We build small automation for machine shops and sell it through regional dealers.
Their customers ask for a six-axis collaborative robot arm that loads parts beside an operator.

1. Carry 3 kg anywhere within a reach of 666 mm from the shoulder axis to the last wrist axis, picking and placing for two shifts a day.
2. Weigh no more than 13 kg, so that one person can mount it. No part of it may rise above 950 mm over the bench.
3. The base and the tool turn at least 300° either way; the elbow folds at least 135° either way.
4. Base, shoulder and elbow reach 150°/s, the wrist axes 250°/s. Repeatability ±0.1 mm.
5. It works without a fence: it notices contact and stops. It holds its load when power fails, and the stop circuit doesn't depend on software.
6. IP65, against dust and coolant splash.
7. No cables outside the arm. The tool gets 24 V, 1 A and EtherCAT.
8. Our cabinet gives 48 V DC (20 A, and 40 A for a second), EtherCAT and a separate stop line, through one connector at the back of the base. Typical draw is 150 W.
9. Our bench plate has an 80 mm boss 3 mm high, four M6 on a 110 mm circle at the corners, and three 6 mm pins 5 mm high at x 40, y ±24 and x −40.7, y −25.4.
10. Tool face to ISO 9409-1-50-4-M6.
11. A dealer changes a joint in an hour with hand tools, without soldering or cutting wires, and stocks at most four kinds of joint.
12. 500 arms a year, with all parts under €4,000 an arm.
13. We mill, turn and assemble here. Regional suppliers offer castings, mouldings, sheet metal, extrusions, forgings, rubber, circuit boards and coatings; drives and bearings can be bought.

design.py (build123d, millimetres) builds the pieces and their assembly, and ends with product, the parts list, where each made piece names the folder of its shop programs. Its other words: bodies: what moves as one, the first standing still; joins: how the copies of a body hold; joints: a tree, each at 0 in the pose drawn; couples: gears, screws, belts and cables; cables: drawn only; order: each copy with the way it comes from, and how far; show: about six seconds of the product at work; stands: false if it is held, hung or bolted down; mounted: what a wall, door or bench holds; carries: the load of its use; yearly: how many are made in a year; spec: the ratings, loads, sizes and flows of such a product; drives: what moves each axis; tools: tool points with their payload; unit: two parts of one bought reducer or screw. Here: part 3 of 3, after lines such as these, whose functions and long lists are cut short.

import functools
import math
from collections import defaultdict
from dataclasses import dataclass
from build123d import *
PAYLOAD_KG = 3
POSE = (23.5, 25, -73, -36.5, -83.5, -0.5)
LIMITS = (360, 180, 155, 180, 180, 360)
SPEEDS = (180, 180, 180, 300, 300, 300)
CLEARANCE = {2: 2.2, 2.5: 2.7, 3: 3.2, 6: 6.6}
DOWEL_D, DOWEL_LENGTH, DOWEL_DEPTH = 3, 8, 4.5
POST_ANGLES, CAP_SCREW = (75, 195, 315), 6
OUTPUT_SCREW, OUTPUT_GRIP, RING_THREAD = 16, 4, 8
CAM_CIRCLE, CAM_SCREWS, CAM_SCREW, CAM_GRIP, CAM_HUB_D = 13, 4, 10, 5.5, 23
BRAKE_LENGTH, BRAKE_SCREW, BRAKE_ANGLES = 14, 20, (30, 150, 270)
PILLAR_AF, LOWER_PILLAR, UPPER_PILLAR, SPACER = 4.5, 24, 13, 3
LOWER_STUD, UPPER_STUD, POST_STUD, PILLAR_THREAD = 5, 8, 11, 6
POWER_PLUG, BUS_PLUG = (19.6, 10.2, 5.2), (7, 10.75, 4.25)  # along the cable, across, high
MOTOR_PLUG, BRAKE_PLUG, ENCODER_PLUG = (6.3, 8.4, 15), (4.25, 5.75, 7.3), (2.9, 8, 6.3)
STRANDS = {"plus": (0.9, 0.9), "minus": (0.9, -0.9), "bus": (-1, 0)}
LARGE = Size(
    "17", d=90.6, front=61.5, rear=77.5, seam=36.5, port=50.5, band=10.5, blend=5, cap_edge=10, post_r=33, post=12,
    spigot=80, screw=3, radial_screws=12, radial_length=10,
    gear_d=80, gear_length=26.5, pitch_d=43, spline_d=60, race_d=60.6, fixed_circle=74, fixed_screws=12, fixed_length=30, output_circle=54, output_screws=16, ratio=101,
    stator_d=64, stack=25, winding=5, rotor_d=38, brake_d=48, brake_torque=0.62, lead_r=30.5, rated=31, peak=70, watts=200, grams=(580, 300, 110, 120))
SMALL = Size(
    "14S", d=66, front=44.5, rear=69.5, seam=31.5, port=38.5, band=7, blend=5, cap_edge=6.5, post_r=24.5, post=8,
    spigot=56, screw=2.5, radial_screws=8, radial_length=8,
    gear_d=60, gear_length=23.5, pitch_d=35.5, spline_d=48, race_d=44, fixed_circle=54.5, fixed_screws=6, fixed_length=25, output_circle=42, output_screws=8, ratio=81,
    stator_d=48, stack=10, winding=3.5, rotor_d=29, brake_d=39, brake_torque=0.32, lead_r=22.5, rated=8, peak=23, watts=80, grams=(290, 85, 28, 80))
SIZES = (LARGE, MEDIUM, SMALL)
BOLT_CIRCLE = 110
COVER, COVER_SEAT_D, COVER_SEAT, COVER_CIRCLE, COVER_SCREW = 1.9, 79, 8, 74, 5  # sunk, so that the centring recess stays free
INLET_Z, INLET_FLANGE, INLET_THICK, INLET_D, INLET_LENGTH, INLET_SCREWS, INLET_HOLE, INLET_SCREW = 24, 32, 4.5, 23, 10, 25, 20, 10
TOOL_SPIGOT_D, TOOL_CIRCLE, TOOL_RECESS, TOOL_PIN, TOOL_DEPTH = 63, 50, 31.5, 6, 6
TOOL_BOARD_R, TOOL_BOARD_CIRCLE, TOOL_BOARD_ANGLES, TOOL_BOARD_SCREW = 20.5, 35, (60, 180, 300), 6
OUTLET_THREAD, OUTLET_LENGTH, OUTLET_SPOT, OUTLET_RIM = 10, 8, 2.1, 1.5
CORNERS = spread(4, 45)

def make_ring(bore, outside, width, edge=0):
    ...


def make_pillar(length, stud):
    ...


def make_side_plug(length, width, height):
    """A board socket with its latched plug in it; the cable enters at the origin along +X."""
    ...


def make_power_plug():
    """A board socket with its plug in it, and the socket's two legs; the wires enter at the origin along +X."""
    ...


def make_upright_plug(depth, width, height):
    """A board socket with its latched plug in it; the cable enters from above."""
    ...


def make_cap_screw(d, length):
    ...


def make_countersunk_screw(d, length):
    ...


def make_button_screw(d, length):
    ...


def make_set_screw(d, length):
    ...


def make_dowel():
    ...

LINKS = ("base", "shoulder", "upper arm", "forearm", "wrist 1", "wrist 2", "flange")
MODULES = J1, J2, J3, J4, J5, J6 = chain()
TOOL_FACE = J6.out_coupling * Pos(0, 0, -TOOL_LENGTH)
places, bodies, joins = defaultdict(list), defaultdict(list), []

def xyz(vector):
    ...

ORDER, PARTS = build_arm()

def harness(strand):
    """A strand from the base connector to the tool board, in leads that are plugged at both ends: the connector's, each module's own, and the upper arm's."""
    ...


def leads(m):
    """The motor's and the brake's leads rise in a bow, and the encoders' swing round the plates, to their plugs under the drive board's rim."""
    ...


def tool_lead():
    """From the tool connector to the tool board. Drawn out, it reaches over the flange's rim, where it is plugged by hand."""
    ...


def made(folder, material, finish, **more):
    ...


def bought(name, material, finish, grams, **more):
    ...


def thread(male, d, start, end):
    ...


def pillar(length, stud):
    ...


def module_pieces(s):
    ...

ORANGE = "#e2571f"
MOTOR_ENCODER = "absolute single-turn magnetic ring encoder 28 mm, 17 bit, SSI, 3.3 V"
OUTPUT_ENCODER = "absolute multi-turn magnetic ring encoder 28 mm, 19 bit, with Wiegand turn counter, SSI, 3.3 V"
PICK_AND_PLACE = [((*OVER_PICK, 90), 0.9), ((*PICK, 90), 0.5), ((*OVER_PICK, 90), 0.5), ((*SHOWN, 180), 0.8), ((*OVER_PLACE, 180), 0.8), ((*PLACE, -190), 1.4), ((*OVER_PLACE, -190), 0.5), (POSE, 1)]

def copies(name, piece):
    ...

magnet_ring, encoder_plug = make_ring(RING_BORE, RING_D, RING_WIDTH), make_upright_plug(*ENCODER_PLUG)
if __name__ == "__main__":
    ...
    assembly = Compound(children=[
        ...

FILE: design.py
        *copies("Spacer", make_ring(CLEARANCE[2.5], PILLAR_AF, SPACER)),  # Spacer
        *copies("Cap post 12", make_pillar(LARGE.post, POST_STUD)),  # Cap post 12
        *copies("Cap post 8", make_pillar(SMALL.post, POST_STUD)),  # Cap post 8
        *copies("Power plug", make_power_plug()),  # Power plug
        *copies("Bus plug", make_side_plug(*BUS_PLUG)),  # Bus plug
        *copies("Motor plug", make_upright_plug(*MOTOR_PLUG)),  # Motor plug
        *copies("Brake plug", make_upright_plug(*BRAKE_PLUG)),  # Brake plug
        *copies("Motor encoder plug", encoder_plug),  # Motor encoder plug
        *copies("Output encoder plug", encoder_plug),  # Output encoder plug
        *copies("Dowel", make_dowel()),  # Dowel
        *copies("Coupling screw M3", make_countersunk_screw(3, LARGE.radial_length)),  # Coupling screw M3
        *copies("Coupling screw M2.5", make_countersunk_screw(2.5, SMALL.radial_length)),  # Coupling screw M2.5
        *copies("Output screw M3", make_cap_screw(3, OUTPUT_SCREW)),  # Output screw M3
        *copies("Output screw M2.5", make_cap_screw(2.5, OUTPUT_SCREW)),  # Output screw M2.5
        *copies("Cam screw", make_cap_screw(2, CAM_SCREW)),  # Cam screw
        *copies("Brake screw", make_cap_screw(2.5, BRAKE_SCREW)),  # Brake screw
        *copies("Small screw", make_cap_screw(2, COVER_SCREW)),  # Small screw
        *copies("Set screw", make_set_screw(2.5, 3)),  # Set screw
        *copies("Cap screw", make_button_screw(2.5, CAP_SCREW)),  # Cap screw
        *copies("Board screw", make_cap_screw(2.5, TOOL_BOARD_SCREW)),  # Board screw
        *copies("Connector screw", make_button_screw(3, INLET_SCREW)),  # Connector screw
    ])

product = {
    "name": "Six-axis collaborative arm, 3 kg, 666 mm",
    "yearly": 500,
    "pieces": {
        "Pedestal": made("pedestal", "aluminium 6061-T6", "aluminium"),
        "Base cover": made("base_cover", "aluminium 5052-H32", "aluminium"),
        "Base gasket": made("base_gasket", "foam", "black rubber"),
        "Upper arm tube": made("upper_arm_tube", "aluminium 6061-T6", "aluminium"),
        "Elbow": made("elbow", "aluminium A356", "aluminium"),
        "Forearm tube": made("forearm_tube", "aluminium 6061-T6", "aluminium"),
        "Tool flange": made("tool_flange", "aluminium 6061-T6", "aluminium"),
        "Flange band": made("flange_band", "rubber NBR", ORANGE + " plastic"),
        "Tool board": made("tool_board", "FR4", "green"),
        "Clamp sleeve": made("clamp_sleeve", "free-cutting steel 11SMnPb30", "blackened steel"),
        "Motor encoder hub": made("motor_encoder_hub", "aluminium 6061-T6", "aluminium"),
        "Output encoder hub": made("output_encoder_hub", "aluminium 6061-T6", "aluminium"),
        "Tube clamp": made("tube_clamp", "rubber NBR", "black rubber"),
        "Port clamp": made("port_clamp", "rubber NBR", "black rubber"),
        **{name: piece for s in SIZES for name, piece in module_pieces(s).items()},
        "Base connector": bought("flanged circular connector, 8 pins, 48 V 30 A, stop line and screened EtherCAT, IP67, with seal and cable grip", "brass C360", "chrome", 45),
        "Tool connector": bought("flush panel socket, 6 pins, 24 V 1.5 A and EtherCAT, IP67, M10 x 1, with O-ring", "brass C360", "chrome", 4, inside="black plastic",
                                 threads=[thread(True, OUTLET_THREAD, (0, 0, 0), (0, 0, -OUTLET_LENGTH))]),
        "Motor encoder ring": bought(MOTOR_ENCODER, "steel", "dark grey plastic", 4),
        "Motor encoder reader": bought(MOTOR_ENCODER, "FR4", "green", 4),
        "Output encoder ring": bought(OUTPUT_ENCODER, "steel", "dark grey plastic", 4),
        "Output encoder reader": bought(OUTPUT_ENCODER, "FR4", "green", 5),
        # The 6803 and the 6802 are ordered with C3 clearance, for their m5 journals
        "Front bearing inner": {"bought": "BEARING 6803"},
        "Front bearing outer": {"bought": "BEARING 6803"},
        "Rear bearing inner": {"bought": "BEARING 6802"},
        "Rear bearing outer": {"bought": "BEARING 6802"},
        "Retaining ring": bought("snap ring for bores SB 26, 1.75 x 1", "spring steel", "blackened steel", 1, flexible=True),
        "Wave washer": bought("wave spring washer 20 x 23.6, free height 1.6, fitted 0.8", "spring steel", "blackened steel", 0.3),
        "Shaft seal": bought("rotary lip seal 17 x 23 x 3", "rubber NBR", "black rubber", 1),

        "Tube seal": bought("rotary lip seal 8 x 18 x 5", "rubber NBR", "black rubber", 2),
        "Guard ring": bought("cable grommet 6.2 x 11 x 2.8", "rubber NBR", "black rubber", 0.2),
        "Tube bearing inner": bought("flanged ball bearing MF128ZZ, 8 x 12 x 3.5", "steel", "steel", 0.5),
        "Tube bearing outer": bought("flanged ball bearing MF128ZZ, 8 x 12 x 3.5", "steel", "steel", 0.7),
        "Thermal pad": bought("self-adhesive thermal gap pad 14 x 9 x 2.5, 3 W/mK", "silicone", "light blue plastic", 1),
        "Lower pillar": pillar(LOWER_PILLAR, LOWER_STUD),
        "Upper pillar": pillar(UPPER_PILLAR, UPPER_STUD),
        "Spacer": bought("round spacer 2.7 x 4.5 x 3", "brass C360", "brass", 0.3),
        # Only the sockets are soldered; their plugs belong to the leads. The crimped contacts of stator and tool connector pass their holes before they click into theirs
        "Power plug": bought("XT30PW socket with keyed plug, 2 poles, 20 A, 40 A peak", "PA6", "yellow plastic", 2),
        "Inlet power plug": bought("XT30 in-line pair, keyed, 2 poles, 20 A, 40 A peak, in a self-adhesive cradle", "PA6", "yellow plastic", 2.5),
        "Inlet bus plug": bought("latched in-line pair, keyed, 6 pins, 1 A, in a self-adhesive cradle", "PA6", "white plastic", 1),
        "Motor plug": bought("Nano-Fit socket with keyed plug, 3 pins, 8 A", "PA6", "black plastic", 1.5),
        "Bus plug": bought("JST GH side socket with keyed plug, 6 pins, 1 A", "PA6", "white plastic", 0.4),
        "Brake plug": bought("JST GH socket with keyed plug, 2 pins, 1 A", "PA6", "white plastic", 0.3),
        "Motor encoder plug": bought("JST SH socket with keyed plug, 6 pins", "PA6", "white plastic", 0.2),
        "Output encoder plug": bought("JST SH socket with keyed plug, 6 pins", "PA6", "white plastic", 0.2),
        "Tool plug": bought("JST GH side socket with keyed plug, 8 pins, 1 A", "PA6", "white plastic", 0.6),
        "Tool lead plug": bought("JST SH side socket with keyed plug, 8 pins, 1 A", "PA6", "white plastic", 0.3),
        "Cable clip": bought("self-adhesive cable clip 3.8 x 1.8", "PA6", "white plastic", 0.1),
        # Every screw and pillar is set with medium thread locker, and gears, lip seals and O-rings are greased
        # The cap screws alone go in dry, so that nothing crazes the ABS; their O-rings keep them from turning
        "Dowel": {"bought": f"ISO2338 {DOWEL_D}x{DOWEL_LENGTH}"},
        "Cam screw": {"bought": f"ISO4762 M2x{CAM_SCREW}"},
        "Brake screw": {"bought": f"ISO4762 M2.5x{BRAKE_SCREW}"},
        "Small screw": {"bought": f"ISO4762 M2x{COVER_SCREW}"},
        "Set screw": {"bought": "ISO4026 M2.5x3"},
        "Cap screw": bought(f"self-sealing button head screw M2.5 x {CAP_SCREW}, O-ring under its head", "stainless steel 304", "stainless steel", 0.35,
                            threads=[thread(True, 2.5, (0, 0, 0), (0, 0, -CAP_SCREW))]),
        "Board screw": {"bought": f"ISO4762 M2.5x{TOOL_BOARD_SCREW}"},
        "Connector screw": {"bought": f"ISO7380 M3x{INLET_SCREW}"},
        "Mounting screw": bought("socket head screw M6, for the bench", "steel", "zinc steel", 6),
    },
    "bodies": {body: bodies[body] for body in (*LINKS, *[m.rotor for m in MODULES])},
    "joins": joins,
    "joints": [
        *[{"name": m.name, "type": "hinge", "on": LINKS[k], "moves": LINKS[k + 1], "at": xyz(m.frame.position), "axis": xyz(m.frame.z_axis.direction), "range": [-LIMITS[k] - POSE[k], LIMITS[k] - POSE[k]]}
          for k, m in enumerate(MODULES)],
        *[{"name": m.rotor, "type": "hinge", "on": m.body, "moves": m.rotor, "at": xyz(m.frame.position), "axis": xyz(m.frame.z_axis.direction)} for m in MODULES],
    ],
    "couples": [{"follows": m.rotor, "drive": m.name, "ratio": m.size.ratio * (1 if m.body == LINKS[k] else -1), "between": PARTS[m.name]["gear"], "unit": True} for k, m in enumerate(MODULES)],
    "drives": [{"joint": m.name, "by": PARTS[m.name]["motor"], "rated": m.size.rated, "peak": m.size.peak, "speed": speed, "brake": True} for m, speed in zip(MODULES, SPEEDS)],
    "tools": [{"on": "Tool flange-1", "at": xyz(TOOL_FACE.position), "payload_kg": PAYLOAD_KG}],
    # Rails: 48 V for the bridges and the tool, 20 A continuous and 40 A for a second (150 W typical), fused in the cabinet, through the base connector and
    #   on the red and black wires (1.5 mm2, fine-stranded, ETFE) from drive to drive. All motors at their 760 W and the tool take 19.2 A; all bridges at their peak 34 A.
    #   The stop line: 48 V, 1 A, from the cabinet's safety relay ahead of the contactors, on a core of the green strand. It alone feeds each board's brake
    #   and its step-down converter: 12 V, 0.4 A for the gate drivers, and from that 3.3 V, 0.3 A for logic and encoders. No motor can feed it back.
    #   Each wrist drive passes the 48 V on through a slow 7 A fuse; that of J6 guards its thin wires (0.14 mm2, 0.6 A). The tool board takes them through a slow 1 A fuse.
    #   On the tool board 24 V, 1 A from its step-down converter, through a 1.5 A fuse, two contacts for each pole and the grey lead to the tool connector.
    # Motors: the three-phase bridge of the joint's own board (7 A peak on size 17, 5 A on the others), on the blue lead.
    # Brakes: a low-side switch on that board, pulsed to 24 V to release (one joint after another) and 12 V to hold, on the yellow lead.
    #   Without the stop line they close; a switch that fails shorted blows the brake's fuse.
    # Encoders: the controller's two SSI inputs, on the grey leads. The motor's ring commutates from power-up and gives the joint's position, its error divided
    #   by the ratio. The output's ring has only to tell which turn of the motor that is (within 1.8 degrees), and counts the joint's turns without power.
    # Bus: EtherCAT on the two screened pairs of the green strand, from the base connector through all six drives to the tool connector. It is coupled by
    #   transformers where it enters and leaves the arm, and by capacitors between the drives. A screen is grounded where it leaves a drive, and ends
    #   in a capacitor at the next, so that it carries none of the motors' return current.
    # Stop: on the pendant's button the drives brake the arm; then the safety relay opens two channels, the contactors of the 48 V and the stop line,
    #   which takes the gate drive away and closes the brakes whatever the controllers do. There is no fan.
    # Twist: the strands are loose and unjacketed. J1 and J6 wind or open their coils by one turn in about four; the other joints twist half a turn from clamp to clamp.
    # The thermistor's pair leaves the blue lead for the motor encoder's plug, and J6's thin lead is sleeved to the size of its clamp
    "cables": [
        *[lead for strand in STRANDS for lead in harness(strand)],
        *[lead for m in MODULES for lead in leads(m)],
        tool_lead(),
    ],
    "order": ORDER,
    "show": [{"move": {m.name: angle - drawn for m, angle, drawn in zip(MODULES, angles, POSE)}, "seconds": seconds} for angles, seconds in PICK_AND_PLACE],
    "carries": [{"on": ["Tool flange-1"], "newtons": 10 * PAYLOAD_KG}],
    "stands": False,
    "mounted": ["Pedestal-1", *[f"Mounting screw-{k + 1}" for k in range(len(CORNERS))]],
    "spec": {"grams": 11500, "volts": 48, "watts": 150, "ip": 65, "mates": [["Pedestal-1", f"PCD {BOLT_CIRCLE}"], ["Tool flange-1", f"PCD {TOOL_CIRCLE}"]]},
}
